Subject: Solar race car for school sprints

Hello,

We sell science and craft kits to schools from a catalogue. For next year we want to add a small solar-powered wheeled car for pupils' sprint races. Pupils put it together in class with ordinary school workshop tools. The theme is a panda, which must be recognisable by its shape, because the pupils paint the markings themselves. We expect to sell 3,000 a year.

The race rules give each car 3 W of solar power at 2.76 V. The car needs no steering. It follows a taut line, 0.8 mm thick, that runs 10 to 15 mm above the track and is fixed at both ends, so the car has to go on and off it without threading. The line can pull sideways with 3 N. The track is hard and dry, with joints up to 3 mm high.

Each car carries a loose table tennis ball (40 mm, 2.7 g), which must stay aboard from the start until someone catches the car at the finish.

In full sun we want at least 1.6 m/s on the level, and the car must start by itself up a slope of 1 in 10. On cloudy days it should run on two AA cells. The pupil chooses sun, stop or cells. The two supplies must never feed each other, and a car that is held still on its cells must not overheat.

Schools keep the finished cars in trays that measure 300 x 170 x 120 mm inside. Without cells, a car should weigh less than 320 g. It has to survive a child's hand leaning on its body with 50 N, and a catch at the top of the car with 5 N.

Please send us a proposal.

Kind regards

The designer's answer:

## What the race asks of the car

The tray and the solar power decide most of the layout. Six cells of 108 x 40 mm give 2.76 V and 1.1 A, on a panel of 130 x 264 mm. That nearly fills the tray's length, so almost everything but the wheels has to share the panel's footprint.

I plan on 259 g. A slope of 1 in 10 then takes 0.259 x 9.81 x 0.1 = 0.25 N, and rolling drag at 2 % adds 0.05 N. The other loads are the hand's 50 N on the body, the catch of 5 N at the top, and the line's 3 N sideways.

## A roof of cells over the ball

With the panel flat on the deck, the ball could only ride at one end of it or beside it. At one end, the car is 264 + 40 = 304 mm long, and the tray has 300. Beside it, the two take 130 + 40 = 170 mm, which is the tray's whole width. So the panel becomes a roof on posts, with motor, ball and cells below.

A roof that rocks sideways could face a low sun. At 30 degrees its edge would rise by 65 x sin 30 = 32.5 mm, and the car would stand about 133 mm high in a 120 mm tray. The panel is therefore fixed, sloping down toward the front at 7.5 degrees to the deck. The price is less power when the sun is low.

## One gear stage, limited by the floor

A size 280 motor gives 2 mN·m at 3,600 rpm, and 3.4 mN·m at stall on the panel's 1.1 A. The rear tyres are 40.2 mm across. At 4 to 1 the axle turns at 900 rpm, and the car runs at 15 x 3.14 x 40.2 mm = 1.9 m/s.

Starting on the slope takes 0.30 N x 20.1 mm = 6 mN·m, plus 0.8 in the bearings. With a tenth lost in the gears, the axle gets 3.4 x 4 x 0.9 = 12 mN·m. At 2 to 1 it would get only 6 and stay put. At 8 to 1 the same motor speed would give only 0.95 m/s.

The floor sets a limit too. The 40-tooth gear of module 0.8 is 33 mm across and clears the track by 3.6 mm. A 50-tooth gear would be 41 mm across, larger than the tyre.

The 10-tooth pinion is shifted outward by 0.4 module, which nearly removes the undercut, and the gear is shifted inward by as much. The pinion is nylon and the gear acetal, a pair that runs dry.

## Holding 20 mm between motor and axle

The motor lies in a shallow cradle in the deck's top, and the bearing sleeves lie in grooves in its underside. Both are routed with the underside as datum, so an uneven sheet does not shift the gear mesh. Hot-melt glue then holds the motor and sleeves where the wood has placed them.

Ball bearings are not needed. In plain nylon sleeves the car's weight costs 2.5 N x 0.2 x 1.6 mm = 0.8 mN·m, a small part of the drive's torque.

Both axles are the same 3.175 mm stainless rod. Under a hand 30 mm ahead of mid-length, each front wheel carries about 20 N, 14.5 mm outside the deck's edge. That is 290 N·mm on a section modulus of 3.14 mm³, or 92 MPa, which the rod takes easily.

## Wheels for grip and for the line

The rear wheels are moulded polypropylene cups. A No. 81 rubber band, stretched by 19 %, makes each tyre. The front wheels are bare discs with a 3 mm rim. At 35 mm across they keep the underside of their axle 15.9 mm above the track, just over the highest line.

Two pigtail screw eyes on the centre line guide the car. The line is wound in sideways through a 1.4 mm gap between the turns, so its ends can stay fixed. Each eye is screwed in until its middle stands 13 mm above the track.

## A wooden deck with a wall across it

The deck is spruce, 266.7 x 101.6 x 4.8 mm, with its grain lengthwise. Birch plywood of that thickness would add about 30 g. The hand's 50 N bends it most from right over the wall, with 18.8 N x 116 mm = 2,180 N·mm at the wall's housing, where 3.2 mm of wood remains. That is 2,180 / 173 = 12.6 MPa, low for spruce along the grain, which breaks at about 60.

Across the grain spruce takes only a few MPa. A spruce wall, 28.6 mm high with its grain across the car, stiffens the deck at mid-length.

Each of the four posts is a pair of 6 mm bamboo dowels, so that two sockets share a post's load. The rear dowels carry the panel on their ends. The front ones catch its edge in a groove, and hot melt then locks it. A plywood panda head stands under the panel's front part, with 2.7 mm of room above it.

## Keeping the ball aboard

The ball sits in a chamfered hole, on an edge of 15 mm radius, with its centre 13.2 mm above that edge. It leaves rearward only above 15 / 13.2 = 1.1 g. The start on the sun reaches 0.61 N / 2.54 N = 0.24 g, and on cells about 0.3 g. The ball's lowest point is 19 mm above the track, clear of the line.

Two pegs ahead of the ball stop it at the finish. They stand 52 degrees to either side, which raises its limit sideways to 1.1 / cos 52° = 1.8 g. The line's 3 N gives the car 1.2 g. Together with a start on cells that makes 1.2 x cos 52° + 0.3 x sin 52° = 0.98 g toward the gap beside a peg. An edge of 12.5 mm radius would let the ball go there at 0.8 g, so the hole is wider.

## Sun, off, cells

A slide switch connects the motor to the panel's red lead, to the holder's, or to neither. The black leads share one alligator clip on the motor, and swapping the two clips reverses the car. The panel limits its own current to 1.1 A. The AA holder has a resettable fuse that holds 0.75 A, above the motor's rated 0.65 A, and trips at 1.3 A, below the 1.6 A of a stalled motor.

Worn cells may give less than 1.3 A and go on heating a stalled motor. At 3 V / 1.6 A = 1.9 ohms that is up to 1.3² x 1.9 = 3.2 W. So a bimetal heat switch lies on the motor's can, in the motor's red lead. It opens at 60 °C, and closes again once the motor has cooled. At 3.2 W the motor's 41 g, with 0.5 J/g for each degree, warm by 3.2 x 60 / 20.5 = 9 degrees a minute, so a sprint is over long before it opens.

Panel, motor, holder, both switches, clips, eyes, bands and ball are bought.

## Making 3,000 a year

Four wheels and two gears per car repay their moulds. The deck is sawn and routed, the head is laser-cut, and the wall, rear dowels, pegs and sleeves are cut from stock. The front dowels are turned. The axles are cold headed, and one design serves front and rear.

## From bare deck to race

Wall and head go into the deck first. Each axle is built up with its sleeves and wheels, laid in its grooves, and the sleeves are glued. The motor follows, with the heat switch glued on its can, then dowels, pegs, holder, slide switch and eyes. Then the panel is laid on the rear dowels, pushed into the front grooves and glued. The clips and the ball go on last. Cells and ball stay within reach under the roof. Wheels and gears are pressed on, and glued parts are not meant to come off.

## Check against the brief

Two changes named below are not yet in the model: the stiff support under the panel, and hard-drawn rod for the axles.

- **Tray:** met, at 270 x 146 x 101 mm.
- **Mass under 320 g:** 259 g by estimate, without the panel's support. The spruce may bring it to about 276 g, so the first car is to be weighed with the support fitted.
- **Solar power:** met, 2.76 V and 1.1 A.
- **Speed of 1.6 m/s:** 1.9 m/s by calculation, to be tested in sun.
- **Start on 1 in 10:** 12 mN·m against 7, or against 7 x 320 / 259 = 8.6 if the panel's support brings the car to 320 g; to be tested.
- **Track joints of 3 mm:** the gear clears them with its 3.6 mm; crossing them at speed with the ball aboard is to be tested.
- **Line height:** met on a level track, where the eyes are open from 9.5 to 16.5 mm. Over a 3 mm joint the front eye lifts a low line by up to 4 mm, which is to be tested.
- **On and off without threading:** to be tested on a taut line, which has to be pulled aside by hand to wind it through the eyes' turns.
- **Line's pull of 3 N:** to be tested on the eyes' threads in the deck.
- **Ball:** held by calculation, even when the start on cells and the line's pull come together: 0.98 g, under the limit of 1.1 g. That margin is thin, so this is to be tested.
- **Hand, 50 N:** missed on the panel. Its 1 mm backing is so limp that a hand at mid-span presses it down on the wall, 24 mm below, and cracks the cells. Before release the panel needs a stiff support under it, for which 44 g are still free. Still to be worked out are how it bears on the posts, how it passes the head with only 2.7 mm of room, and how far the cells may bend. The cells, and the 1 mm floors under the dowels, are then to be tested with the 50 N. With the hand near the middle of the deck, deck and axles hold lengthwise. At the panel's edge over the front axle, one wheel takes all 50 N and the axle 50 x 14.5 / 3.14 = 231 MPa, above the 205 MPa at which soft 304 yields. The axles therefore need hard-drawn 304, and are to be tested in it. The deck's strength across the grain is still to be worked out and tested.
- **Catch, 5 N:** one rear dowel alone sees 5 x 69.5 / 21.2 = 16 MPa, which is safe for bamboo, as that bears about 100. Its socket is only 3.8 mm deep, over a 1 mm floor, and leans on the glue, so the joint is to be tested.
- **Cells and choice of supply:** met by holder and switch. The switch has one pole and is off in the middle, so it never joins the two red leads and neither supply can feed the other.
- **Stalled motor on cells:** fresh cells trip the fuse, and on worn ones the heat switch opens when the can reaches 60 °C. The windings get hotter than the can, and the heat switch is held by hot melt, so both are to be tried with the car held still on worn cells.
- **Panda shape:** to be tested with pupils. The outline has its two ears, but the panel covers the head from above, and from ahead its front edge hides the top few millimetres.
- **School tools:** to be tested with a class. The switch needs a soldering iron, and hot melt under a hot panel needs a trial in the sun.
- **3,000 a year:** met by the choice of processes.

design.py (build123d, millimetres) builds the pieces and their assembly, and ends with product, the parts list, where each made piece names the folder of its shop programs. Its other words: bodies: what moves as one, the first standing still; joins: how the copies of a body hold; joints: a tree, each at 0 in the pose drawn; holds_by: the pair that keeps a setting, or hand, or load; couples: gears, screws, belts and cables; rolls: how it runs on the floor; springs: their two ends; cables: drawn only; order: each copy with the way it comes from, and how far; show: about six seconds of the product at work; along: threaded on before the wire is fixed; in_place: wound, tied or threaded where it sits; yearly: how many are made in a year; spec: the ratings, loads, sizes and flows of such a product; drives: what moves each axis; tools: tool points with their payload. Part 1 of 2:

FILE: design.py
"""A Junior Solar Sprint car. A solar panel on four posts feeds one motor, geared 4 to 1 to the rear axle."""
import math

from build123d import *


# Places on the car count from the middle of the deck's upper rear edge: x to the right, y ahead, z up.

# Deck, cross wall and head
DECK_L, DECK_W, DECK_T = 266.7, 101.6, 4.8
NOTCH_W, NOTCH_L, NOTCH_FROM_EDGE = 15.9, 38.1, 25.4
NOTCH_R = 1.5  # the router's corner
NOTCH_X = -DECK_W / 2 + NOTCH_FROM_EDGE + NOTCH_W / 2
GLUE_PLAY, SHEET_PLAY = 0.2, 0.4  # room for paint and glue round a dowel, and round sheet of uneven thickness
WALL_Y, WALL_H = DECK_L / 2, 28.6
DADO_DEPTH, DADO_W = 1.6, DECK_T + SHEET_PLAY  # housing for the wall; the hot melt gives when the deck swells
HEAD_Y, HEAD_W, HEAD_H, HEAD_T = 212, 76, 40, 3
EAR_D, EAR_X, EAR_Z = 13, 29, 28.5
HEAD_TENON_W, TENON_L, MORTISE_W = 40, 4.5, HEAD_T + SHEET_PLAY
LEAD_IN = 0.3

# Posts: each a pair of dowels
DOWEL_D, DOWEL_PITCH = 6, 8
POST_X, POST_INSET = 42, 6.7
REAR_POST_Y, FRONT_POST_Y = POST_INSET, DECK_L - POST_INSET
REAR_DOWEL_H, FRONT_DOWEL_H = 69.5, 50.5
SOCKET_D, SOCKET_DEPTH = DOWEL_D + GLUE_PLAY, 3.8  # the dowels stand at full section on the floors of blind sockets
NECK_D, NECK_W = 3, 2.2  # a groove all round each front dowel takes the panel's edge, however the dowel is turned
DOWEL_XS = [side * POST_X + half * DOWEL_PITCH / 2 for side in (-1, 1) for half in (-1, 1)]

# Axles and their sleeves
AXLE_D, AXLE_L, AXLE_CHAMFER = 3.175, 142, 0.4  # 1/8 inch rod
PRESS_BORE = 3.08  # the wheels are pressed on the plain ends until they are flush
GEAR_BORE = 3.16  # a light push along the plain rod, and then cut into by the knurl
KNURL_D, KNURL_L, KNURL_PITCH = 3.45, 6, 0.5  # one straight knurl, at the gear's seat; drawn plain like a thread
STOP_D, STOP_L = 4.2, 1.2  # an upset collar that the gear is pressed against
REAR_AXLE_Y, FRONT_AXLE_Y = 17, DECK_L - 63.5
WHEELBASE = FRONT_AXLE_Y - REAR_AXLE_Y
SLEEVE_D, SLEEVE_BORE, SLEEVE_L = 6.35, 3.3, 25  # 1/4 inch nylon tube, reamed
GROOVE_W, GROOVE_DEPTH = 3.8, 0.6  # each sleeve lies on the floor and between the edges of a groove under the deck
GROOVE_END_W, GROOVE_END_L = 3, 12  # the groove ends in a cross slot, whose wall stops the sleeve
AXLE_Z = -DECK_T + GROOVE_DEPTH - SLEEVE_D / 2
END_FLOAT = 0.6  # at each wheel

# Wheels
DRAFT = 1
TREAD_DRAFT = 0.8
HUB_D, HUB_L, BORE_CHAMFER = 6.4, 11.5, 0.3
HUB_X = AXLE_L / 2 - HUB_L  # inner end of each wheel's hub
SLEEVE_X = HUB_X - END_FLOAT - SLEEVE_L  # inner end of each sleeve
REAR_WHEEL_D, REAR_WHEEL_W, REAR_RIM_T, REAR_WHEEL_X = 38.6, 16, 2, 65
REAR_WEB_T = 1.8
RIBS, RIB_T, RIB_H, RIB_ROOT_R = 5, 1.1, 3.5, 0.4
RIM_EDGE_R, WEB_ROOT_R = 0.5, 0.8
TYRE_D, TYRE_W = 40.2, 12  # as fitted: a No. 81 rubber band, 32.3 across when free, is stretched by 19 % and thins to 0.8
TYRE_BITE = 0.4  # drawn so far into the tread that it presses on
FRONT_WHEEL_D, FRONT_RIM_W, FRONT_RIM_T = 35, 3, 1.5
FRONT_EDGE = 0.2  # the mould parts at the foot of this chamfer, off the tread
FRONT_WEB_T, WINDOWS, WINDOW_D, WINDOW_CIRCLE_R = 2, 5, 6, 9

# Spur stage, 20 degree involute teeth
MODULE, PRESSURE_ANGLE, PINION_TEETH, GEAR_TEETH = 0.8, 20, 10, 40
SHIFT, BACKLASH, ROOT_R = 0.4, 0.16, 0.2
CENTRES = MODULE * (PINION_TEETH + GEAR_TEETH) / 2 + (SLEEVE_BORE - AXLE_D) / 2  # motor to sleeves: under the car's weight the axle runs at the top of their bores
PINION_D, PINION_W, PINION_BORE, COLLAR_D, COLLAR_L = 9.8, 8, 1.95, 6, 1  # teeth without draft end 1 short, in a collar
BARBS, BARB_BORE, BARB_W, BARB_START = 3, 1.8, 0.25, 1  # ridges in the pinion's bore are crushed on the plain 2 mm shaft
VENT_D = 1  # the pinion's bore ends in a shoulder, which stops on the shaft's end
GEAR_D, GEAR_W = MODULE * (GEAR_TEETH + 2 - 2 * SHIFT), 6
GEAR_RIM_BORE, GEAR_WEB_T, GEAR_HUB_L = 25, 2, 8
GEAR_X, PINION_X = -18, -12.5  # the middle of the gear, and the pinion's face toward the motor
STOP_X = GEAR_X + GEAR_HUB_L / 2

# Motor, size 280. Its own z runs out along the shaft from the can's closed end, its own x to the lanced tabs.
MOTOR_X, MOTOR_ROLL = -8, 35
CAN_D, CAN_L, CAN_T, CAN_EDGE_R = 24.2, 28.5, 0.7, 1.2
CAN_BORE = CAN_D - 2 * CAN_T
CRADLE_W, CRADLE_DEPTH = 7, 0.5  # the can lies on the floor and between the edges of a cradle in the deck, which sets the mesh
MOTOR_Z = CAN_D / 2 - CRADLE_DEPTH
MESH_ANGLE = math.degrees(math.acos((MOTOR_Z - AXLE_Z) / CENTRES))  # the pinion stands so far ahead of upright
MOTOR_Y = REAR_AXLE_Y + CENTRES * math.sin(math.radians(MESH_ANGLE))
BOSS_D, BOSS_H = 6.2, 2
LANCE_Z, LANCE_L, LANCE_TAPER, LANCE_W, LANCE_BRIDGE = -8.3, 10.2, 4.2, 3.1, 3
LANCE_T, LANCE_BEND = 0.6, 40
KEY_W, KEY_L = 3, 2
COVER_L, COVER_T, COVER_SKIRT, COVER_BOSS_D, COVER_BOSS_H = 2, 1.2, 3, 7.4, 1.2
MOTOR_L = CAN_L + COVER_L
CRADLE_END = MOTOR_X + MOTOR_L + GLUE_PLAY
TERMINAL_R, TERMINAL_W, TERMINAL_T, TERMINAL_OUT = 10.3, 3, 0.3, 5.5
TERMINAL_EYE_D, TERMINAL_EYE_OUT = 1.2, 2.5
SHAFT_D, SHAFT_OUT, SHAFT_PLAY = 2, 12, 0.04
BUSH_D, BUSH_L = 5, 2.4  # sintered and oiled
FRONT_BUSH_Z, REAR_BUSH_Z = BOSS_H - CAN_T - BUSH_L, -MOTOR_L
WASHER_D, WASHER_T, ROTOR_FLOAT = 4, 0.3, 0.1
MAGNET_BORE, MAGNET_L, MAGNET_GAP = 16.8, 16, 8.8  # two ferrite arcs
SPREADER_T, SPREADER_L = 0.3, 10  # the leaf that presses the magnets on the tabs
CORE_D, CORE_L, CORE_Z = 16, 13, -13  # three laminated poles
POLES, POLE_W, SHOE_T, SLOT_W, CORE_HUB_D = 3, 2.4, 1, 2, 5
COIL_T, COIL_FROM, COIL_TO = 1.8, 2.6, 6.2
COMMUTATOR_D, COMMUTATOR_T, COMMUTATOR_L, COMMUTATOR_SLIT = 4.2, 0.3, 5, 0.6
COMMUTATOR_Z = REAR_BUSH_Z + BUSH_L + ROTOR_FLOAT + WASHER_T
BRUSH_T, BRUSH_W, BRUSH_PAST, BRUSH_PRESS = 0.15, 2, 1.5, 0.03

# Heat switch on top of the motor's can. Its own origin is the middle of its underside, and its leads leave to the left.
HEAT_L, HEAT_W, HEAT_H, HEAT_T, HEAT_X = 20, 7.5, 3.5, 0.3, 6
HEAT_GLUE_T, HEAT_GLUE_H, HEAT_LEAD_PITCH = 0.3, 1, 3.6  # the glue is thinnest over the can's crown

# Solar panel. Its own origin is the middle of its lower rear edge.
PANEL_W, PANEL_L, PANEL_T, BACKING_T = 130, 264, 1.6, 1
PANEL_TILT = 7.5  # it lies on the rear dowels' rims, and its front edge butts in the front dowels' grooves
PANEL_Y = FRONT_POST_Y - NECK_D / 2 - PANEL_L * math.cos(math.radians(PANEL_TILT)) - PANEL_T * math.sin(math.radians(PANEL_TILT))
PANEL_Z = REAR_DOWEL_H + (REAR_POST_Y + DOWEL_D / 2 - PANEL_Y) * math.tan(math.radians(PANEL_TILT))
NECK_Z = PANEL_Z - PANEL_L * math.sin(math.radians(PANEL_TILT))
CELLS, CELL_W, CELL_L, CELL_T, CELL_GAP = 6, 108, 40, 0.25, 1.5
CELL_YS = [PANEL_L / 2 + (k - (CELLS - 1) / 2) * (CELL_L + CELL_GAP) for k in range(CELLS)]
RIBBON_X, RIBBON_W, RIBBON_T, RIBBON_LAP = 27, 2, 0.1, 3
PAD_X, PAD_Y, PAD_W, PAD_L, PAD_T = 6, 14, 4, 6, 0.3  # solder pads

# Holder for two AA cells (IEC R6, 14.5 x 50.5), empty
HOLDER_L, HOLDER_W, HOLDER_H, HOLDER_T, HOLDER_END_T = 58, 32, 13, 1, 1.5
HOLDER_X, HOLDER_Y = 17, 111
HOLDER_GAP_L, HOLDER_GAP_H, HOLDER_CORNER_R = 5, 4.5, 4
AA_D = 14.5
BAY_Y, BAY_Z = (AA_D + HOLDER_T) / 2, HOLDER_T + AA_D / 2
STUD_D, STUD_T, RIVET_D, RIVET_HEAD_D = 5, 0.5, 2, 3.2
TAG_W, TAG_L, TAG_T = 4, 5, 0.3
FUSE_L, FUSE_W, FUSE_T = 9, 5, 0.7  # resettable fuse in the strap between the cells
COIL_SPRING_D, COIL_SPRING_TIP_D, COIL_SPRING_L, COIL_SPRING_TURNS, COIL_SPRING_WIRE = 8, 5, 9, 4, 0.6

# Slide switch behind the left post: sun, off, cells. Its own origin is the middle of its underside, and its knob points to the left.
SWITCH_X, SWITCH_Y = -45.5, 52
SWITCH_W, SWITCH_L, SWITCH_H, SWITCH_T = 6.4, 12.7, 6.6, 0.6
KNOB_W, KNOB_OUT, SLIDER_L, SLIDER_T, SLIDER_PLAY, THROW = 3, 3.5, 6, 2, 0.1, 2.5
LUG_PITCH, LUG_W, LUG_T, LUG_OUT, LUG_EYE_D = 4.7, 2.4, 0.5, 3.6, 1.4
LUG_EYE_X = SWITCH_W / 2 + LUG_OUT - LUG_W / 2
REBATE_W, REBATE_L, REBATE_DEPTH = SWITCH_L + GLUE_PLAY, 11, 0.5  # in the deck's edge; it takes the finger's push

# Alligator clips. A clip's own x runs from the pin to the barrel, and its jaws open along z.
JAW_L, JAW_T, JAW_TIP_W, JAW_TIP_H, JAW_H = 13, 0.3, 2.2, 1.3, 2.7
JAW_W, LEVER_W, HINGE_L, CLIP_EAR_R, CLIP_PIN_D = 3.7, 4.5, 5, 1.3, 1
CLIP_TEETH, CLIP_TOOTH_PITCH, CLIP_TOOTH_H = 5, 1.5, 0.6
BARREL_D, BARREL_FROM, BARREL_TO = 3.2, 6, 11.5  # takes two leads side by side
BARREL_Z = -JAW_H + BARREL_D / 2
THUMB_L, THUMB_RISE, THUMB_D, THUMB_RIBS, THUMB_RIB_PITCH = 9, 2, 5.2, 4, 1
CLIP_PLAY, CLIP_OPENS = 0.06, 18
CLIP_SPRING_D, CLIP_SPRING_W, CLIP_SPRING_WIRE, CLIP_SPRING_LEG = 2, 2, 0.4, 2.4  # its legs stand 60 degrees wider when free
BITE_AT, BITE_OUT = 10, 4.4  # from the pin, and from the motor's end cover
CLIP_BITE = 0.04  # how far the teeth sink in
CLIP_LEANS = (-10, 9)
CLIP_GAPE = math.degrees(math.asin((TERMINAL_T - CLIP_BITE) / (BITE_AT - CLIP_TOOTH_PITCH / 2)))  # the lever's angle on a terminal

# Passenger: a table tennis ball (ITTF, 40 mm)
BALL_D, BALL_T, BALL_X, BALL_Y = 40, 0.4, -2.5, 74
SEAT_D, SEAT_CHAMFER = 30, 1
BALL_Z = math.sqrt((BALL_D / 2) ** 2 - (SEAT_D / 2) ** 2) - SEAT_CHAMFER  # it rests on the chamfer's lower edge
PEG_D, PEG_H, PEG_ANGLE, PEG_PLAY = 3, 20, 52, 0.2  # two pegs ahead of the ball stop it at the finish, and with the seat keep it to 1.8 g sideways
PEG_R = (BALL_D + PEG_D) / 2 + PEG_PLAY
PEG_PLACES = [(BALL_X + side * PEG_R * math.sin(math.radians(PEG_ANGLE)), BALL_Y + PEG_R * math.cos(math.radians(PEG_ANGLE))) for side in (-1, 1)]

# Pigtail screw eyes for the guide line (0.8 thick, 10 to 15 above the track). The line is wound in between the turns, and can't leave while it is taut.
EYE_YS, EYE_HEIGHT = (42, 245), 13  # each is screwed in until its middle stands so high above the track
EYE_WIRE, EYE_BORE, EYE_GAP, EYE_BEND_R = 1.8, 7, 1.4, 1.8
EYE_L, EYE_THREAD_L, EYE_PITCH, EYE_PILOT = 13.8, 7.5, 0.8, 1.1  # its length counts from the eye's middle to the tip

# Hot-melt glue
BED_L, BED_W, BED_H, BED_X = 31.5, 22, 3, 8.5
FOOT_L, FOOT_W, FOOT_H = 17.4, 11, 2.5
WEB_T, CAP_D, CAP_TAPER = 3.6, 5.6, 30
BLOB_D, BLOB_H = 11, 3.6
BEAD_R, BEAD_RISE = 4.5, 2.5  # on the panel, against each front post
FILLET_L, FILLET_H = 96, 2.5  # along the wall's foot
SADDLE_L, SADDLE_W, SADDLE_COVER = 16, 18, 1.2  # right round each sleeve, so that it holds the nylon by its shape
DAB_D, DAB_H = 7, 3  # keeps each eye from turning, and covers the front one's tip

# Leads, and the places that they pass
PANEL_LEAD_D, HOLDER_LEAD_D = 1.4, 1.1
PANEL_PLUS_ROUTE = [(8, 30, 62), (2, 40, 57), (-9.5, 45, 51.5), (-23, 46.5, 42), (-35, 47, 34.5), (-40, 47, 25), (-40, 47, 14)]
HEAT_IN_ROUTE = [(-40, 52, 14), (-40, 52, 21.5), (-35, 51, 28.5), (-27.5, 44, 31), (-19.5, 32, 29.5), (-12, 23.5, 26.5)]
HEAT_OUT_ROUTE = [(-10.5, 28, 28), (-12, 35.5, 34), (-5.5, 42, 39.5), (5.5, 43, 41), (14, 40, 39.5), (20.5, 34, 39)]
PANEL_MINUS_ROUTE = [(-3, 30, 62), (0, 42, 53.5), (-3, 55, 49), (-8, 68, 44), (-5, 84, 35.5), (4, 91, 29), (15, 85, 25), (23, 72, 22), (28, 61, 24), (29.5, 52, 26.5)]
HOLDER_PLUS_ROUTE = [(52, 103.5, 6.5), (54, 104, 14), (50, 105, 23.5), (41, 106, 30), (32, 107, 32), (19, 108, 31), (7, 108, 32), (-3, 106, 29),
                     (-13, 100, 26), (-25.5, 86, 27), (-36, 68, 27), (-40, 59, 22), (-40, 57, 12)]
HOLDER_MINUS_ROUTE = [(52, 119, 8.5), (48.5, 119, 16), (38, 120, 22.5), (24, 121, 24), (11, 121, 24), (1, 116, 23), (0, 106, 22),
                      (9, 98, 21), (20, 90, 19), (27, 74, 19), (31, 61, 23), (32, 52, 26.5)]

# The smaller front wheels rake the car
RAKE = math.degrees(math.asin((TYRE_D - FRONT_WHEEL_D) / 2 / WHEELBASE))
CAR = Pos(0, 0, TYRE_D / 2) * Rot(-RAKE, 0, 0) * Pos(0, -REAR_AXLE_Y, -AXLE_Z)
PANEL = Pos(0, PANEL_Y, PANEL_Z) * Rot(-PANEL_TILT, 0, 0)
MOTOR = Pos(MOTOR_X, MOTOR_Y, MOTOR_Z) * Rot(90 - MOTOR_ROLL, 0, 0) * Rot(0, -90, 0)
HEAT_SWITCH = Pos(HEAT_X, MOTOR_Y, MOTOR_Z + CAN_D / 2 + HEAT_GLUE_T)
HOLDER = Pos(HOLDER_X, HOLDER_Y, 0)
SWITCH = Pos(SWITCH_X, SWITCH_Y, -REBATE_DEPTH)
SIDES, AXLE_YS = (-1, 1), (REAR_AXLE_Y, FRONT_AXLE_Y)

ON_BASE = (Align.CENTER, Align.CENTER, Align.MIN)
UNDER_TOP = (Align.CENTER, Align.CENTER, Align.MAX)


def slope(degrees):
    return math.tan(math.radians(degrees))


def polar(radius, angle):
    return radius * math.cos(angle), radius * math.sin(angle)


def half_section(*points):
    """A closed outline of (radius, height), to be revolved about z."""
    with BuildSketch(Plane.XZ) as section:
        with BuildLine():
            Polyline(*points, close=True)
        make_face()
    return section.sketch


def hub_section(length, bore):
    """A hub about z = 0, drafted toward both ends, with a lead-in at each mouth."""
    end, tip = length / 2, HUB_D / 2 - length / 2 * slope(DRAFT)
    return half_section((bore / 2 + BORE_CHAMFER, -end), (tip, -end), (HUB_D / 2, 0), (tip, end), (bore / 2 + BORE_CHAMFER, end),
                        (bore / 2, end - BORE_CHAMFER), (bore / 2, BORE_CHAMFER - end))


def inside_corners(part):
    """The sharp hollow edges of a part, which a moulding has rounded."""
    faces_at = {}
    for face in part.faces():
        for edge in face.edges():
            faces_at.setdefault(edge, []).append(face)
    corners = []
    for edge, faces in faces_at.items():
        normals = [face.normal_at(edge @ 0.5) for face in faces]
        if len(faces) == 2 and normals[0].dot(normals[1]) < 0.5 and part.is_inside(edge @ 0.5 + (normals[0] - normals[1]) * 0.05):
            corners.append(edge)
    return corners


def gear_outline(teeth, shift, tip_d):
    """Involute teeth, one of them centred on +x."""
    alpha, pitch_r = math.radians(PRESSURE_ANGLE), MODULE * teeth / 2
    base_r, root_r, tip_r = pitch_r * math.cos(alpha), pitch_r - MODULE * (1.25 - shift), tip_d / 2
    thickness = MODULE * (math.pi / 2 + 2 * shift * math.tan(alpha)) - BACKLASH / 2

    def half_angle(r):
        roll = math.acos(min(base_r / r, 1))
        return thickness / 2 / pitch_r + math.tan(alpha) - alpha - math.tan(roll) + roll

    start_r, step = max(base_r, root_r + ROOT_R), 2 * math.pi / teeth
    radii = [start_r + (tip_r - start_r) * (k / 5) ** 1.5 for k in range(6)]
    foot, run = half_angle(start_r), ROOT_R / root_r
    with BuildLine() as tooth:
        for side in (-1, 1):
            Spline(*[polar(r, side * half_angle(r)) for r in radii])
            if start_r > root_r + ROOT_R:
                Line(polar(start_r, side * foot), polar(root_r + ROOT_R, side * foot))
            ThreePointArc(polar(root_r + ROOT_R, side * foot), polar(root_r + 0.3 * ROOT_R, side * (foot + 0.3 * run)), polar(root_r, side * (foot + run)))
        ThreePointArc(*[polar(tip_r, side * half_angle(tip_r)) for side in (-1, 0, 1)])
        ThreePointArc(polar(root_r, foot + run), polar(root_r, step / 2), polar(root_r, step - foot - run))
    with BuildSketch() as outline:
        make_face([place * edge for place in PolarLocations(0, teeth).local_locations for edge in tooth.edges()])
    return outline.sketch


# Chassis

def make_deck():
    with BuildPart() as deck:
        with BuildSketch():
            Rectangle(DECK_W, DECK_L, align=(Align.CENTER, Align.MIN))
            with Locations((NOTCH_X, 0)):
                RectangleRounded(NOTCH_W, 2 * NOTCH_L, NOTCH_R, mode=Mode.SUBTRACT)
            with Locations((0, HEAD_Y)):
                SlotCenterToCenter(HEAD_TENON_W, MORTISE_W, mode=Mode.SUBTRACT)
        extrude(amount=-DECK_T)
        with Locations((0, WALL_Y)):
            Box(DECK_W, DADO_W, DADO_DEPTH, align=UNDER_TOP, mode=Mode.SUBTRACT)
        with BuildSketch():  # cradle for the motor, open to the notch
            with Locations((CRADLE_END, MOTOR_Y)):
                RectangleRounded(CRADLE_END - NOTCH_X, CRADLE_W, NOTCH_R, align=(Align.MAX, Align.CENTER))
        extrude(amount=-CRADLE_DEPTH, mode=Mode.SUBTRACT)
        with BuildSketch():  # rebate for the switch
            with Locations((-DECK_W / 2, SWITCH_Y)):
                RectangleRounded(2 * REBATE_L, REBATE_W, NOTCH_R)
        extrude(amount=-REBATE_DEPTH, mode=Mode.SUBTRACT)
        with Locations(*[(x, y) for x in DOWEL_XS for y in (REAR_POST_Y, FRONT_POST_Y)]):
            CounterSinkHole(SOCKET_D / 2, SOCKET_D / 2 + LEAD_IN, SOCKET_DEPTH, counter_sink_angle=90)
        with Locations(*PEG_PLACES):
            CounterSinkHole((PEG_D + GLUE_PLAY) / 2, (PEG_D + GLUE_PLAY) / 2 + LEAD_IN, SOCKET_DEPTH, counter_sink_angle=90)
        with Locations((BALL_X, BALL_Y)):
            CounterSinkHole(SEAT_D / 2, SEAT_D / 2 + SEAT_CHAMFER, counter_sink_angle=90)
        with Locations(*[(0, y) for y in EYE_YS]):
            Hole(EYE_PILOT / 2)
        with BuildSketch(Plane.XY.offset(-DECK_T)):  # grooves for the sleeves
            with Locations(*[(side * DECK_W / 2, y) for side in SIDES for y in AXLE_YS]):
                Rectangle(DECK_W - 2 * SLEEVE_X - GROOVE_END_W, GROOVE_W)
            with Locations(*[(side * (SLEEVE_X + GROOVE_END_W / 2), y) for side in SIDES for y in AXLE_YS]):
                SlotOverall(GROOVE_END_L, GROOVE_END_W, rotation=90)
        extrude(amount=GROOVE_DEPTH, mode=Mode.SUBTRACT)
    return deck.part


def make_cross_wall():
    with BuildPart() as wall:
        with BuildSketch():
            Rectangle(DECK_W, DECK_T)
        extrude(amount=WALL_H + DADO_DEPTH)
    return wall.part


def make_head():
    """The panda's head: a half round with two ears, and a tenon below."""
    with BuildPart() as head:
        with BuildSketch():
            with Locations((0, HEAD_H - HEAD_W / 2)):
                Circle(HEAD_W / 2)
            Rectangle(HEAD_W, HEAD_H, align=(Align.CENTER, Align.MIN), mode=Mode.INTERSECT)
            with Locations((-EAR_X, EAR_Z), (EAR_X, EAR_Z)):
                Circle(EAR_D / 2)
            Polygon((-HEAD_TENON_W / 2, 0), (-HEAD_TENON_W / 2, LEAD_IN - TENON_L), (LEAD_IN - HEAD_TENON_W / 2, -TENON_L),
                    (HEAD_TENON_W / 2 - LEAD_IN, -TENON_L), (HEAD_TENON_W / 2, LEAD_IN - TENON_L), (HEAD_TENON_W / 2, 0), align=None)
        extrude(amount=HEAD_T)
    return head.part


def make_rear_dowel():
    with BuildPart() as dowel:
        with Locations((0, 0, -SOCKET_DEPTH)):
            Cylinder(DOWEL_D / 2, SOCKET_DEPTH + REAR_DOWEL_H, align=ON_BASE)
    return dowel.part


def make_front_dowel():
    outer, neck, top = DOWEL_D / 2, NECK_D / 2, NECK_Z + NECK_W
    with BuildPart() as dowel:
        revolve(half_section((0, -SOCKET_DEPTH), (outer, -SOCKET_DEPTH), (outer, NECK_Z - LEAD_IN), (outer - LEAD_IN, NECK_Z), (neck, NECK_Z), (neck, top),
                             (outer - LEAD_IN, top), (outer, top + LEAD_IN), (outer, FRONT_DOWEL_H), (0, FRONT_DOWEL_H)), Axis.Z)
    return dowel.part


def make_ball_peg():
    with BuildPart() as peg:
        with Locations((0, 0, -SOCKET_DEPTH)):
            Cylinder(PEG_D / 2, SOCKET_DEPTH + PEG_H, align=ON_BASE)
    return peg.part


# Running gear

def make_axle():
    """Both axles are alike; the front one leaves its knurl and collar unused."""
    with BuildPart() as axle:
        Cylinder(AXLE_D / 2, AXLE_L)
        chamfer(axle.edges().filter_by(GeomType.CIRCLE), AXLE_CHAMFER)
        with Locations((0, 0, STOP_X)):
            Cylinder(STOP_D / 2, STOP_L, align=ON_BASE)
    return axle.part


def make_sleeve():
    with BuildPart() as sleeve:
        with BuildSketch():
            Circle(SLEEVE_D / 2)
            Circle(SLEEVE_BORE / 2, mode=Mode.SUBTRACT)
        extrude(amount=SLEEVE_L)
        chamfer(sleeve.edges().filter_by(GeomType.CIRCLE).group_by(SortBy.RADIUS)[0], BORE_CHAMFER)
    return sleeve.part


REAR_WEB_Z = AXLE_L / 2 - REAR_WHEEL_X  # outer face of web and hub, from the middle of the tread


def make_rear_wheel():
    """A cup, open toward -z. The mould parts in the middle of the tread, under the tyre."""
    half, tread, inner = REAR_WHEEL_W / 2, REAR_WHEEL_D / 2, REAR_WHEEL_D / 2 - REAR_RIM_T
    edge, web_back, hub_end = tread - half * slope(TREAD_DRAFT), REAR_WEB_Z - REAR_WEB_T, REAR_WEB_Z - HUB_L
    with BuildPart() as wheel:
        revolve(half_section(
            (PRESS_BORE / 2 + BORE_CHAMFER, hub_end), (HUB_D / 2 - HUB_L * slope(TREAD_DRAFT), hub_end), (HUB_D / 2, web_back),
            (inner - (half + web_back) * slope(DRAFT), web_back), (inner, -half), (edge, -half), (tread, 0), (edge, half), (inner, half),
            (inner - (half - REAR_WEB_Z) * slope(10 * DRAFT), REAR_WEB_Z), (PRESS_BORE / 2 + BORE_CHAMFER, REAR_WEB_Z),
            (PRESS_BORE / 2, REAR_WEB_Z - BORE_CHAMFER), (PRESS_BORE / 2, hub_end + BORE_CHAMFER)), Axis.Z)
        rings = wheel.edges().filter_by(GeomType.CIRCLE).filter_by(lambda e: e.radius > HUB_D and abs(e.arc_center.Z) > REAR_WEB_Z - 0.01)
        fillet(rings, RIM_EDGE_R)
        with BuildSketch(Plane.XY.offset(web_back)):
            with PolarLocations((inner + HUB_D / 2) / 2, RIBS, start_angle=180 / RIBS):
                Rectangle(inner - HUB_D / 2 + RIB_T, RIB_T)
        extrude(amount=-RIB_H, taper=DRAFT)
        fillet(inside_corners(wheel.part), RIB_ROOT_R)
    return wheel.part


def make_tyre():
    with BuildPart() as tyre:
        with BuildSketch():
            Circle(TYRE_D / 2)
            Circle(REAR_WHEEL_D / 2 - TYRE_BITE, mode=Mode.SUBTRACT)
        extrude(amount=TYRE_W / 2, both=True)
    return tyre.part


def make_front_wheel():
    half, tread, inner, web = FRONT_RIM_W / 2, FRONT_WHEEL_D / 2, FRONT_WHEEL_D / 2 - FRONT_RIM_T, FRONT_WEB_T / 2
    with BuildPart() as wheel:
        upper = [(PRESS_BORE / 2 + BORE_CHAMFER, web), (inner - half + web, web), (inner, half), (tread - FRONT_EDGE, half), (tread, half - FRONT_EDGE)]
        revolve(half_section(*upper, *[(r, -z) for r, z in reversed(upper)]), Axis.Z)
        revolve(hub_section(HUB_L, PRESS_BORE), Axis.Z)
        fillet(inside_corners(wheel.part), WEB_ROOT_R)
        with PolarLocations(WINDOW_CIRCLE_R, WINDOWS, start_angle=180 / WINDOWS):
            Hole(WINDOW_D / 2)
    return wheel.part


def make_axle_gear():
    """Hub, web and rim of even thickness, and the teeth round them."""
    half, web, rim = GEAR_W / 2, GEAR_WEB_T / 2, GEAR_RIM_BORE / 2
    root = rim - (half - web) * slope(DRAFT)
    with BuildPart() as gear:
        revolve(hub_section(GEAR_HUB_L, GEAR_BORE), Axis.Z)
        upper = [(GEAR_BORE / 2 + BORE_CHAMFER, web), (root, web), (rim, half), (rim + web, half)]
        revolve(half_section(*upper, *[(r, -z) for r, z in reversed(upper)]), Axis.Z)
        fillet(inside_corners(gear.part), WEB_ROOT_R)
        with BuildSketch(Plane.XY.offset(-half)):
            add(gear_outline(GEAR_TEETH, -SHIFT, GEAR_D))
            Circle(rim + web, mode=Mode.SUBTRACT)
        extrude(amount=GEAR_W)
    return gear.part


PINION_BORE_L = SHAFT_OUT - (MOTOR_X - PINION_X)


def make_pinion():
    with BuildPart() as pinion:
        extrude(gear_outline(PINION_TEETH, SHIFT, PINION_D), amount=PINION_W)
        Cylinder(COLLAR_D / 2, PINION_W + COLLAR_L, align=ON_BASE)
        Hole(VENT_D / 2)
        Cylinder(PINION_BORE / 2, PINION_BORE_L, align=ON_BASE, mode=Mode.SUBTRACT)
        chamfer(pinion.edges().filter_by(GeomType.CIRCLE).group_by(Axis.Z)[0].filter_by(lambda e: abs(e.radius - PINION_BORE / 2) < 0.01), BORE_CHAMFER)
        with BuildSketch(Plane.XY.offset(BARB_START)):
            with PolarLocations(BARB_BORE / 2, BARBS):
                Polygon((0, 0), (BARB_W, -BARB_W), (BARB_W, BARB_W), align=None)
        extrude(amount=PINION_BORE_L - BARB_START)
    return pinion.part


# Motor

def lance_outline(plane, side):
    """One of the two tabs that are lanced from the can, from its root at the bridge."""
    with BuildSketch(plane) as outline:
        with BuildLine():
            Polyline((0, LANCE_Z), (side * LANCE_W, LANCE_Z), (side * LANCE_W, LANCE_Z - LANCE_L + LANCE_TAPER),
                     (side * LANCE_W / 3, LANCE_Z - LANCE_L), (0, LANCE_Z - LANCE_L), close=True)
        make_face()
    return outline.sketch


def make_motor_can():
    with BuildPart() as can:
        Cylinder(CAN_D / 2, CAN_L, align=UNDER_TOP)
        fillet(can.edges().sort_by(Axis.Z)[-1], CAN_EDGE_R)
        Cylinder(BOSS_D / 2, BOSS_H, align=ON_BASE)
        fillet(can.edges().sort_by(Axis.Z)[-1], CAN_T / 2)
        revolve(half_section((0, -CAN_L), (CAN_BORE / 2, -CAN_L), (CAN_BORE / 2, -CAN_EDGE_R), (CAN_D / 2 - CAN_EDGE_R, -CAN_T), (BUSH_D / 2, -CAN_T),
                             (BUSH_D / 2, BOSS_H - CAN_T), (0, BOSS_H - CAN_T)), Axis.Z, mode=Mode.SUBTRACT)
        Hole(SHAFT_D / 2 + CAN_T / 2)
        with Locations((CAN_D / 2, 0, -CAN_L)):
            Box(4 * CAN_T, KEY_W, KEY_L, align=ON_BASE, mode=Mode.SUBTRACT)
        for side in (-1, 1):
            root = Pos(CAN_BORE / 2, side * LANCE_BRIDGE / 2, 0)
            extrude(lance_outline(Plane(root * Plane.YZ.location), side), amount=2 * CAN_T, both=True, mode=Mode.SUBTRACT)
            tab = Plane(root * Pos(0, -side * CAN_T / 2, 0) * Rot(0, 0, side * LANCE_BEND) * Plane.YZ.location)
            extrude(lance_outline(tab, side), amount=LANCE_T, dir=tab.z_dir)
    return can.part


def make_motor_cover():
    with BuildPart() as cover:
        inner = CAN_BORE / 2 - COVER_T / 2
        revolve(half_section(
            (0, -MOTOR_L - COVER_BOSS_H), (COVER_BOSS_D / 2, -MOTOR_L - COVER_BOSS_H), (COVER_BOSS_D / 2, -MOTOR_L), (CAN_D / 2, -MOTOR_L),
            (CAN_D / 2, -CAN_L), (CAN_BORE / 2, -CAN_L), (CAN_BORE / 2, COVER_SKIRT - CAN_L), (inner, COVER_SKIRT - CAN_L), (inner, COVER_T - MOTOR_L),
            (COVER_BOSS_D / 2, COVER_T - MOTOR_L), (COVER_BOSS_D / 2, REAR_BUSH_Z + BUSH_L), (BUSH_D / 2, REAR_BUSH_Z + BUSH_L),
            (BUSH_D / 2, REAR_BUSH_Z), (0, REAR_BUSH_Z)), Axis.Z)
        fillet(cover.edges().filter_by(GeomType.CIRCLE).group_by(SortBy.RADIUS)[-1].sort_by(Axis.Z)[0], COVER_T * 2 / 3)
        with BuildSketch(Plane.XY.offset(-CAN_L)):
            Circle(CAN_D / 2 - CAN_T / 3)
            Circle(inner, mode=Mode.SUBTRACT)
            Rectangle(CAN_D, KEY_W, align=(Align.MIN, Align.CENTER), mode=Mode.INTERSECT)
        extrude(amount=KEY_L)
        with PolarLocations(TERMINAL_R, 2):
            Box(TERMINAL_T, TERMINAL_W, 3 * MOTOR_L, mode=Mode.SUBTRACT)
    return cover.part


def make_motor_terminal():
    """A solder tag with an eye, and the leaf brush that it carries."""
    top = COMMUTATOR_Z + COMMUTATOR_L / 2 + BRUSH_W / 2
    lie = COMMUTATOR_D / 2 - BRUSH_PRESS
    with BuildPart() as terminal:
        with BuildSketch(Plane.YZ.offset(TERMINAL_R)):
            with Locations((0, top)):
                RectangleRounded(TERMINAL_W, top + MOTOR_L + TERMINAL_OUT, TERMINAL_W / 4, align=(Align.CENTER, Align.MAX))
            with Locations((0, -MOTOR_L - TERMINAL_EYE_OUT)):
                Circle(TERMINAL_EYE_D / 2, mode=Mode.SUBTRACT)
        extrude(amount=TERMINAL_T / 2, both=True)
        with BuildSketch(Plane.XY.offset(top)):
            Polygon((TERMINAL_R, BRUSH_T), (COMMUTATOR_D, lie + BRUSH_T), (-BRUSH_PAST, lie + BRUSH_T), (-BRUSH_PAST, lie), (COMMUTATOR_D, lie), (TERMINAL_R, 0), align=None)
        extrude(amount=-BRUSH_W)
    return terminal.part


def make_motor_magnet():
    with BuildPart() as magnet:
        with BuildSketch(Plane.XY.offset(CORE_Z)):
            Circle(CAN_BORE / 2)
            Circle(MAGNET_BORE / 2, mode=Mode.SUBTRACT)
            with Locations((0, MAGNET_GAP / 2)):
                Rectangle(CAN_D, CAN_D, align=(Align.CENTER, Align.MIN), mode=Mode.INTERSECT)
        extrude(amount=MAGNET_L / 2, both=True)
    return magnet.part


def make_motor_spreader():
    with BuildPart() as spreader:
        with BuildSketch(Plane.XY.offset(CORE_Z)):
            Circle(CAN_BORE / 2)
            Circle(CAN_BORE / 2 - SPREADER_T, mode=Mode.SUBTRACT)
            Rectangle(CAN_D, MAGNET_GAP, align=(Align.MAX, Align.CENTER), mode=Mode.INTERSECT)
        extrude(amount=SPREADER_L / 2, both=True)
    return spreader.part


def make_motor_bush():
    with BuildPart() as bush:
        Cylinder(BUSH_D / 2, BUSH_L, align=ON_BASE)
        Hole((SHAFT_D + SHAFT_PLAY) / 2)
    return bush.part


def make_motor_washer():
    with BuildPart() as washer:
        Cylinder(WASHER_D / 2, WASHER_T, align=ON_BASE)
        Hole(SHAFT_D / 2)
    return washer.part


FRONT_WASHER_Z = FRONT_BUSH_Z - ROTOR_FLOAT - WASHER_T


def make_motor_rotor():
    """Shaft, laminated core, and the insulating sleeve that spaces the washers and carries the commutator."""
    with BuildPart() as rotor:
        with BuildSketch(Plane.XY.offset(CORE_Z)):
            Circle(CORE_D / 2)
            Circle(CORE_D / 2 - SHOE_T, mode=Mode.SUBTRACT)
            with PolarLocations(CORE_D / 2, POLES, start_angle=180 / POLES):
                Rectangle(4 * SHOE_T, SLOT_W, mode=Mode.SUBTRACT)
            Circle(CORE_HUB_D / 2)
            with PolarLocations(0, POLES):
                Rectangle(CORE_D / 2 - SHOE_T / 2, POLE_W, align=(Align.MIN, Align.CENTER))
        extrude(amount=CORE_L / 2, both=True)
        sleeve, end = COMMUTATOR_D / 2 - COMMUTATOR_T, REAR_BUSH_Z + WASHER_T
        revolve(half_section((0, end), (SHAFT_D / 2, end), (SHAFT_D / 2, COMMUTATOR_Z), (sleeve, COMMUTATOR_Z), (sleeve, FRONT_WASHER_Z),
                             (SHAFT_D / 2, FRONT_WASHER_Z), (SHAFT_D / 2, SHAFT_OUT - BORE_CHAMFER), (SHAFT_D / 2 - BORE_CHAMFER, SHAFT_OUT), (0, SHAFT_OUT)), Axis.Z)
    return rotor.part


def make_motor_coil():
    with BuildPart() as coil:
        with BuildSketch(Plane.YZ.offset(COIL_FROM)):
            with Locations((0, CORE_Z)):
                RectangleRounded(POLE_W + 2 * COIL_T, CORE_L + 2 * COIL_T, COIL_T)
                Rectangle(POLE_W, CORE_L, mode=Mode.SUBTRACT)
        extrude(amount=COIL_TO - COIL_FROM)
    return coil.part


def make_motor_segment():
    """One third of the commutator, with the tang that takes the coils' ends."""
    with BuildPart() as segment:
        outer, top, tang = COMMUTATOR_D / 2, COMMUTATOR_Z + COMMUTATOR_L, CORE_Z - CORE_L / 2 - COIL_T
        revolve(half_section((outer - COMMUTATOR_T, COMMUTATOR_Z), (outer, COMMUTATOR_Z), (outer, top), (COIL_TO / 2, top), (COIL_TO / 2, tang),
                             (outer - COMMUTATOR_T, tang)), Axis.Z, revolution_arc=360 / POLES - math.degrees(COMMUTATOR_SLIT / outer))
    return segment.part


def make_heat_switch():
    """Its steel case, drawn without the bimetal inside."""
    with BuildPart() as case:
        Box(HEAT_L, HEAT_W, HEAT_H, align=ON_BASE)
        with Locations((0, 0, HEAT_T)):
            Box(HEAT_L - 2 * HEAT_T, HEAT_W - 2 * HEAT_T, HEAT_H - 2 * HEAT_T, align=ON_BASE, mode=Mode.SUBTRACT)
    return case.part


def make_heat_switch_glue():
    """Fills the gap between the heat switch and the round can."""
    with BuildPart() as glue:
        Box(HEAT_L, HEAT_W, HEAT_GLUE_H, align=UNDER_TOP)
        with Locations((0, 0, -HEAT_GLUE_T - CAN_D / 2)):
            Cylinder(CAN_D / 2, 2 * HEAT_L, rotation=(0, 90, 0), mode=Mode.SUBTRACT)
    return glue.part


# Solar panel

def make_panel_backing():
    with BuildPart() as backing:
        Box(PANEL_W, PANEL_L, BACKING_T, align=(Align.CENTER, Align.MIN, Align.MIN))
    return backing.part


def make_panel_cell():
    with BuildPart() as cell:
        Box(CELL_W, CELL_L, CELL_T, align=ON_BASE)
    return cell.part


def make_panel_ribbon():
    """Runs over one cell's face, and down under the next one."""
    top, down = RIBBON_T + CELL_T, (CELL_L + CELL_GAP) / 2
    with BuildPart() as ribbon:
        with BuildSketch(Plane.YZ):
            with BuildLine():
                Polyline((RIBBON_LAP - CELL_L / 2, top), (down - RIBBON_T, top), (down - RIBBON_T, 0), (down + RIBBON_LAP, 0), (down + RIBBON_LAP, RIBBON_T),
                         (down, RIBBON_T), (down, top + RIBBON_T), (RIBBON_LAP - CELL_L / 2, top + RIBBON_T), close=True)
            make_face()
        extrude(amount=RIBBON_W / 2, both=True)
    return ribbon.part


CELL_PLACES = [Pos(0, y, BACKING_T + RIBBON_T) for y in CELL_YS]
RIBBON_PLACES = [Pos(side * RIBBON_X, y, BACKING_T) for y in CELL_YS for side in (-1, 1)]


def make_panel_film():
    cell, ribbon = make_panel_cell(), make_panel_ribbon()
    with BuildPart() as film:
        with Locations((0, 0, BACKING_T)):
            Box(PANEL_W, PANEL_L, PANEL_T - BACKING_T, align=(Align.CENTER, Align.MIN, Align.MIN))
        with Locations(*CELL_PLACES):
            add(cell, mode=Mode.SUBTRACT)
        with Locations(*RIBBON_PLACES):
            add(ribbon, mode=Mode.SUBTRACT)
    return film.part


def make_panel_pad():
    with BuildPart() as pad:
        with BuildSketch():
            RectangleRounded(PAD_W, PAD_L, PAD_W / 4)
        extrude(amount=-PAD_T)
    return pad.part


# Battery holder

HOLDER_INSIDE = HOLDER_L / 2 - HOLDER_END_T


def make_holder():
    with BuildPart() as holder:
        with BuildSketch(Plane.YZ):
            Rectangle(HOLDER_W, HOLDER_H, align=(Align.CENTER, Align.MIN))
        extrude(amount=HOLDER_L / 2, both=True)
        with BuildSketch(Plane.YZ):
            with Locations((-BAY_Y, BAY_Z), (BAY_Y, BAY_Z)):
                Circle(AA_D / 2)
                Rectangle(AA_D, AA_D, align=(Align.CENTER, Align.MIN))
        extrude(amount=HOLDER_INSIDE, both=True, mode=Mode.SUBTRACT)
        with Locations(*[(side * (HOLDER_INSIDE - HOLDER_GAP_L / 2), y * (HOLDER_W - HOLDER_T) / 2, HOLDER_H) for side in (-1, 1) for y in (-1, 1)]):
            Box(HOLDER_GAP_L, 2 * HOLDER_T, HOLDER_GAP_H, align=UNDER_TOP, mode=Mode.SUBTRACT)
        corners = holder.edges().filter_by(Axis.X).group_by(Axis.Z)[-1].filter_by(lambda e: abs(e.center().X) > HOLDER_INSIDE)
        fillet(corners, HOLDER_CORNER_R)
        with BuildSketch(Plane.YZ):
            with Locations((-BAY_Y, BAY_Z), (BAY_Y, BAY_Z)):
                Circle(RIVET_D / 2)
        extrude(amount=HOLDER_L, both=True, mode=Mode.SUBTRACT)
    return holder.part


def rivet_section(contact_d):
    """A rivet through an end wall and a tag: the contact lies inside, on z = 0."""
    back = -HOLDER_END_T - TAG_T
    return half_section((0, STUD_T), (contact_d / 2, STUD_T), (contact_d / 2, 0), (RIVET_D / 2, 0), (RIVET_D / 2, back),
                        (RIVET_HEAD_D / 2, back), (RIVET_HEAD_D / 2, back - STUD_T), (0, back - STUD_T))


def make_holder_stud():
    with BuildPart() as stud:
        revolve(rivet_section(STUD_D), Axis.Z)
    return stud.part


def make_holder_spring():
    """Stands at its free length; a cell presses it down to 3.5."""
    cone = math.degrees(math.atan((COIL_SPRING_TIP_D - COIL_SPRING_D) / 2 / COIL_SPRING_L))
    with BuildPart() as spring:
        with BuildLine():
            coil = Helix(COIL_SPRING_L / COIL_SPRING_TURNS, COIL_SPRING_L, COIL_SPRING_D / 2, center=(0, 0, STUD_T), cone_angle=cone)
        with BuildSketch(Plane(coil @ 0, z_dir=coil % 0)):
            Circle(COIL_SPRING_WIRE / 2)
        sweep(path=coil, is_frenet=True)
        revolve(rivet_section(COIL_SPRING_D + 2 * COIL_SPRING_WIRE), Axis.Z)
    return spring.part


def make_holder_tag():
    with BuildPart() as tag:
        with BuildSketch():
            SlotCenterPoint((-TAG_L / 2, 0), (0, 0), TAG_W)
            Circle(RIVET_D / 2, mode=Mode.SUBTRACT)
        extrude(amount=-TAG_T)
    return tag.part


def make_holder_link():
    """Joins the two left contacts through a resettable fuse, so that the cells lie in series."""
    with BuildPart() as link:
        with BuildSketch():
            SlotCenterToCenter(2 * BAY_Y, TAG_W, rotation=90)
            with Locations((0, -BAY_Y), (0, BAY_Y)):
                Circle(RIVET_D / 2, mode=Mode.SUBTRACT)
        extrude(amount=TAG_T)
        Box(FUSE_W, FUSE_L, TAG_T + FUSE_T, align=ON_BASE)
    return link.part


# Slide switch

SLIDER_H = SWITCH_H - 2 * SWITCH_T
SLIDER_X = SWITCH_T - SWITCH_W / 2
ON_LEFT = (Align.MIN, Align.CENTER, Align.CENTER)


def make_switch():
    with BuildPart() as switch:
        Box(SWITCH_W, SWITCH_L, SWITCH_H, align=ON_BASE)
        with Locations((SLIDER_X, 0, SWITCH_H / 2)):
            Box(SLIDER_T, SLIDER_L + 2 * THROW, SLIDER_H, align=ON_LEFT, mode=Mode.SUBTRACT)
            Box(2 * SLIDER_T, KNOB_W + 2 * (THROW + SLIDER_PLAY), KNOB_W + 2 * SLIDER_PLAY, mode=Mode.SUBTRACT)
    return switch.part


def make_switch_slider():
    with BuildPart() as slider:
        with Locations((-SWITCH_W / 2 - KNOB_OUT, 0, SWITCH_H / 2)):
            Box(KNOB_OUT + SWITCH_T + SLIDER_T / 2, KNOB_W, KNOB_W, align=ON_LEFT)
        chamfer(slider.edges().group_by(Axis.X)[0], LEAD_IN)
        with Locations((SLIDER_X + SLIDER_PLAY / 2, 0, SWITCH_H / 2)):
            Box(SLIDER_T - SLIDER_PLAY, SLIDER_L, SLIDER_H - SLIDER_PLAY, align=ON_LEFT)
    return slider.part


def make_switch_lug():
    with BuildPart() as lug:
        with BuildSketch(Plane.XY.offset(SWITCH_H / 2)):
            with Locations((LUG_EYE_X, 0)):
                Circle(LUG_W / 2)
                Rectangle(LUG_OUT - LUG_W / 2, LUG_W, align=(Align.MAX, Align.CENTER))
                Circle(LUG_EYE_D / 2, mode=Mode.SUBTRACT)
        extrude(amount=LUG_T / 2, both=True)
    return lug.part


# Alligator clip: a jaw with the barrel and the pin, a lever, and the torsion spring between them

def jaw_shell(rows, side):
    """A channel with a round back, through rows of (x, width, height of the back); side 1 lies above the bite, -1 below."""
    with BuildPart() as shell:
        for inset, mode in ((0, Mode.ADD), (JAW_T, Mode.SUBTRACT)):
            for x, width, height in rows:
                with BuildSketch(Plane.YZ.offset(x)):
                    with Locations((0, side * (height - 2 * JAW_H))):
                        RectangleRounded(width - 2 * inset, 4 * JAW_H - 2 * inset, 0.4 * width - inset)
            loft(ruled=True, mode=mode)
    return shell.part


def jaw_side(side, tail):
    """What is left of a channel's flanks: the teeth, the ear for the pin, and the tail to (x, z)."""
    teeth = [(-JAW_L + k * CLIP_TOOTH_PITCH / 2, side * CLIP_TOOTH_H * (1 - k % 2)) for k in range(2 * CLIP_TEETH + 1)]
    with BuildSketch(Plane.XZ) as flank:
        with BuildLine():
            Polyline(*teeth, (0, side * 2 * CLIP_TOOTH_H), (tail[0], side * tail[1]), (tail[0], side * 3 * JAW_H), (-JAW_L, side * 3 * JAW_H), close=True)
        make_face()
        Circle(CLIP_EAR_R)
    return flank.sketch


def make_panel_clip():
    shell = jaw_shell([(-JAW_L, JAW_TIP_W, JAW_TIP_H), (-HINGE_L / 2, JAW_W, JAW_H), (HINGE_L / 2, JAW_W, JAW_H), (BARREL_FROM + 1, BARREL_D + JAW_T, JAW_H + JAW_T / 3)], -1)
    with BuildPart() as jaw:
        add(shell)
        extrude(jaw_side(-1, (BARREL_FROM + 1, -BARREL_Z)), amount=JAW_W, both=True, mode=Mode.INTERSECT)
        Cylinder(CLIP_PIN_D / 2, LEVER_W + 2 * JAW_T, rotation=(90, 0, 0))
        with BuildSketch(Plane.YZ.offset(BARREL_FROM)):
            with Locations((0, BARREL_Z)):
                Circle(BARREL_D / 2)
                Circle(BARREL_D / 2 - JAW_T, mode=Mode.SUBTRACT)
        extrude(amount=BARREL_TO - BARREL_FROM)
    return jaw.part


def make_clip_lever():
    top = JAW_H + THUMB_RISE
    shell = jaw_shell([(-JAW_L, JAW_TIP_W, JAW_TIP_H), (-HINGE_L / 2, LEVER_W, JAW_H), (HINGE_L / 2, LEVER_W, JAW_H), (THUMB_L, LEVER_W, top)], 1)
    rise = math.degrees(math.atan2(THUMB_RISE, THUMB_L - HINGE_L / 2))
    thumb = Plane(Pos(THUMB_L, 0, top) * Rot(0, -rise, 0))
    with BuildPart() as lever:
        add(shell)
        extrude(jaw_side(1, (THUMB_L, top - JAW_TIP_H)), amount=LEVER_W, both=True, mode=Mode.INTERSECT)
        with BuildSketch(thumb.offset(JAW_T / 2)):
            Circle(THUMB_D / 2)
        extrude(amount=-2 * JAW_T)
        with Locations(thumb):
            with Locations(*[(-THUMB_D / 2 - (k + 0.5) * THUMB_RIB_PITCH, 0) for k in range(THUMB_RIBS)]):
                Box(THUMB_RIB_PITCH / 2, LEVER_W / 2, JAW_T)
        Cylinder((CLIP_PIN_D + CLIP_PLAY) / 2, 2 * LEVER_W, rotation=(90, 0, 0), mode=Mode.SUBTRACT)
    return lever.part


def spring_tip(side):
    """Where a leg bears on the lever's back (1) or the jaw's (-1)."""
    tip = Pos(CLIP_SPRING_LEG, side * CLIP_SPRING_WIRE, side * (JAW_H - JAW_T - CLIP_SPRING_WIRE / 4))
    return (Rot(0, CLIP_GAPE if side > 0 else 0, 0) * tip).position


def make_clip_spring():
    """Its close-wound coil is drawn as a plain ring."""
    with BuildPart() as spring:
        Cylinder(CLIP_SPRING_D / 2, CLIP_SPRING_W, rotation=(90, 0, 0))
        for side in SIDES:
            tip = spring_tip(side)
            start = Vector(0, tip.Y, side * (CLIP_SPRING_D - 2 * CLIP_SPRING_WIRE) / 2)
            with BuildSketch(Plane(start, z_dir=tip - start)):
                Circle(CLIP_SPRING_WIRE / 2)
            extrude(amount=(tip - start).length)
        Cylinder(CLIP_SPRING_D / 2 - CLIP_SPRING_WIRE, CLIP_SPRING_W, rotation=(90, 0, 0), mode=Mode.SUBTRACT)
    return spring.part


# Passenger, guide and glue

def make_ball():
    with BuildPart() as ball:
        Sphere(BALL_D / 2)
        Sphere(BALL_D / 2 - BALL_T, mode=Mode.SUBTRACT)
    return ball.part


def make_screw_eye():
    """A pigtail of one and a half turns about y, with its middle at z = 0. The shank comes down along z, and bends into the first turn."""
    radius, step = (EYE_BORE + EYE_WIRE) / 2, (EYE_WIRE + EYE_GAP) / 4
    side, start = math.sqrt(radius ** 2 - step ** 2), math.asin(EYE_BEND_R / (radius + EYE_BEND_R))
    ends = [(side * math.sin(start), step * math.sin(start), radius * math.cos(start)),
            (side, step, 0), (-side, 3 * step, 0), (side, 5 * step, 0), (0, 6 * step, -radius)]
    with BuildPart() as eye:
        with BuildLine():
            wire = Line((0, 0, EYE_L), (0, 0, (radius + EYE_BEND_R) * math.cos(start)))
            for end in ends:
                wire = TangentArc(wire @ 1, end, tangent=wire % 1)
        with BuildSketch(Plane.XY.offset(EYE_L)):
            Circle(EYE_WIRE / 2)
        sweep()
        chamfer(eye.edges().sort_by(Axis.Z)[-1], EYE_PITCH)
    return eye.part

def make_eye_glue():
    with BuildPart() as dab:
        with BuildSketch(Plane.XZ):
            Ellipse(DAB_D / 2, DAB_H)
            Rectangle(DAB_D, DAB_D, align=(Align.MIN, Align.MIN), mode=Mode.INTERSECT)
        revolve(axis=Axis.Z)
        Hole(EYE_WIRE / 2)
    return dab.part


def make_sleeve_glue():
    """Hangs from the deck's underside, z = 0, and runs along x."""
    drop, outer = -AXLE_Z - DECK_T, SLEEVE_D / 2 + SADDLE_COVER
    with BuildPart() as saddle:
        with BuildSketch(Plane.YZ):
            Polygon((-SADDLE_W / 2, 0), (0, -drop - outer * math.sqrt(2)), (SADDLE_W / 2, 0), align=None)
            fillet(vertices().sort_by(Axis.Y)[0], outer)
            with Locations((0, -drop)):
                Circle(SLEEVE_D / 2, mode=Mode.SUBTRACT)
        extrude(amount=SADDLE_L / 2, both=True)
    return saddle.part


def make_wall_glue():
    """Lies in the corner between the deck, z = 0, and the wall, y = 0."""
    with BuildPart() as glue:
        with BuildSketch(Plane.YZ):
            with BuildLine():
                Polyline((FILLET_H, 0), (0, 0), (0, FILLET_H))
                SagittaArc((0, FILLET_H), (FILLET_H, 0), -FILLET_H / 10)
            make_face()
        extrude(amount=FILLET_L / 2, both=True)
    return glue.part


def make_motor_bed():
    """Runs along both sides of the seated motor, and round its end."""
    with BuildPart() as bed:
        with BuildSketch():
            RectangleRounded(BED_L, BED_W, BED_H)
        extrude(amount=BED_H)
        fillet(bed.edges().group_by(Axis.Z)[-1], BED_H / 2)
        with BuildSketch(Plane.YZ.offset(MOTOR_X + MOTOR_L - BED_X)):
            with Locations((0, MOTOR_Z)):
                Circle(CAN_D / 2)
        extrude(amount=-BED_L, mode=Mode.SUBTRACT)
    return bed.part


def make_foot_glue():
    with BuildPart() as foot:
        with BuildSketch():
            SlotOverall(FOOT_L, FOOT_W)
        with BuildSketch(Plane.XY.offset(FOOT_H)):
            SlotCenterToCenter(DOWEL_PITCH, DOWEL_D + 2 * LEAD_IN)
        loft()
        with GridLocations(DOWEL_PITCH, 0, 2, 1):
            Hole(DOWEL_D / 2)
    return foot.part


def make_rear_post_glue():
    """Fills the gap between two dowels, and caps them under the panel."""
    with BuildPart() as glue:
        with BuildSketch(Plane.XY.offset(FOOT_H)):
            Rectangle(DOWEL_PITCH, WEB_T)
            with GridLocations(DOWEL_PITCH, 0, 2, 1):
                Circle(DOWEL_D / 2, mode=Mode.SUBTRACT)
        extrude(amount=REAR_DOWEL_H - FOOT_H)
        with BuildSketch(Plane.XY.offset(REAR_DOWEL_H)):
            SlotCenterToCenter(DOWEL_PITCH, CAP_D)
        extrude(amount=PANEL_Z - REAR_DOWEL_H, taper=CAP_TAPER)
        split(bisect_by=Plane(Pos(0, -REAR_POST_Y, 0) * PANEL), keep=Keep.BOTTOM)
    return glue.part


def make_front_post_glue():
    """Fills the gap between two dowels, from the panel up, and ends in a bead on the panel."""
    dowel = make_front_dowel()
    with BuildPart() as glue:
        with BuildSketch():
            Rectangle(DOWEL_PITCH, WEB_T)
            with GridLocations(DOWEL_PITCH, 0, 2, 1):
                Circle(DOWEL_D / 2, mode=Mode.SUBTRACT)
        extrude(amount=FRONT_DOWEL_H)
        with Locations((0, -DOWEL_D / 3, NECK_Z + PANEL_T + BEAD_RISE)):
            Sphere(BEAD_R)
        split(bisect_by=Plane(Pos(0, -FRONT_POST_Y, 0) * PANEL).offset(PANEL_T), keep=Keep.TOP)
        with GridLocations(DOWEL_PITCH, 0, 2, 1):
            add(dowel, mode=Mode.SUBTRACT)
    return glue.part


LEAD_Z = -PAD_T - PANEL_LEAD_D / 2


def make_lead_glue():
    """Covers a solder pad, and grips the lead where it leaves."""
    with BuildPart() as blob:
        with BuildSketch(Plane.XZ):
            Ellipse(BLOB_D / 2, BLOB_H)
            Rectangle(BLOB_D, BLOB_D, align=(Align.MIN, Align.MAX), mode=Mode.INTERSECT)
        revolve(axis=Axis.Z)
        with BuildSketch():
            RectangleRounded(PAD_W, PAD_L, PAD_W / 4)
        extrude(amount=-PAD_T, mode=Mode.SUBTRACT)
        with BuildSketch(Plane.XZ.offset(PAD_L / 4)):
            with Locations((0, LEAD_Z)):
                Circle(PANEL_LEAD_D / 2)
        extrude(amount=-BLOB_D, mode=Mode.SUBTRACT)
    return blob.part


# Places

def on_axle(x, y, side=1):
    """On an axle, with the piece's z toward that side of the car."""
    return CAR * Pos(x, y, AXLE_Z) * Rot(0, side * 90, 0)


def on_terminal(side, lean):
    """A clip on a motor terminal: it stands up and forward, its lever toward the rear."""
    bite = MOTOR * Pos(side * TERMINAL_R - TERMINAL_T / 2, 0, -MOTOR_L - BITE_OUT)
    return bite * Location(Plane((0, 0, 0), x_dir=(0, 1, 0), z_dir=(1, 0, 0))) * Rot(0, 0, -lean) * Pos(BITE_AT, 0, 0)


def on_end_wall(end, bay):
    """A contact of the holder, with its z into the bay."""
    return HOLDER * Pos(end * HOLDER_INSIDE, bay * BAY_Y, BAY_Z) * Rot(0, -end * 90, 0)


def on_line(y):
    """An eye under the deck at y, screwed in to the guide line's height."""
    return Pos(0, y, (EYE_HEIGHT - (CAR * Pos(0, y, 0)).position.Z) / math.cos(math.radians(RAKE)))


CLIP_PLACES = [on_terminal(1, CLIP_LEANS[0]), on_terminal(-1, CLIP_LEANS[1])]
LUG_PLACES = [SWITCH * Pos(0, k * LUG_PITCH, 0) for k in (-1, 0, 1)]  # sun, motor, cells
DAB_PLACES = [Pos(0, EYE_YS[0], -DECK_T) * Rot(180, 0, 0), Pos(0, EYE_YS[1], 0)]
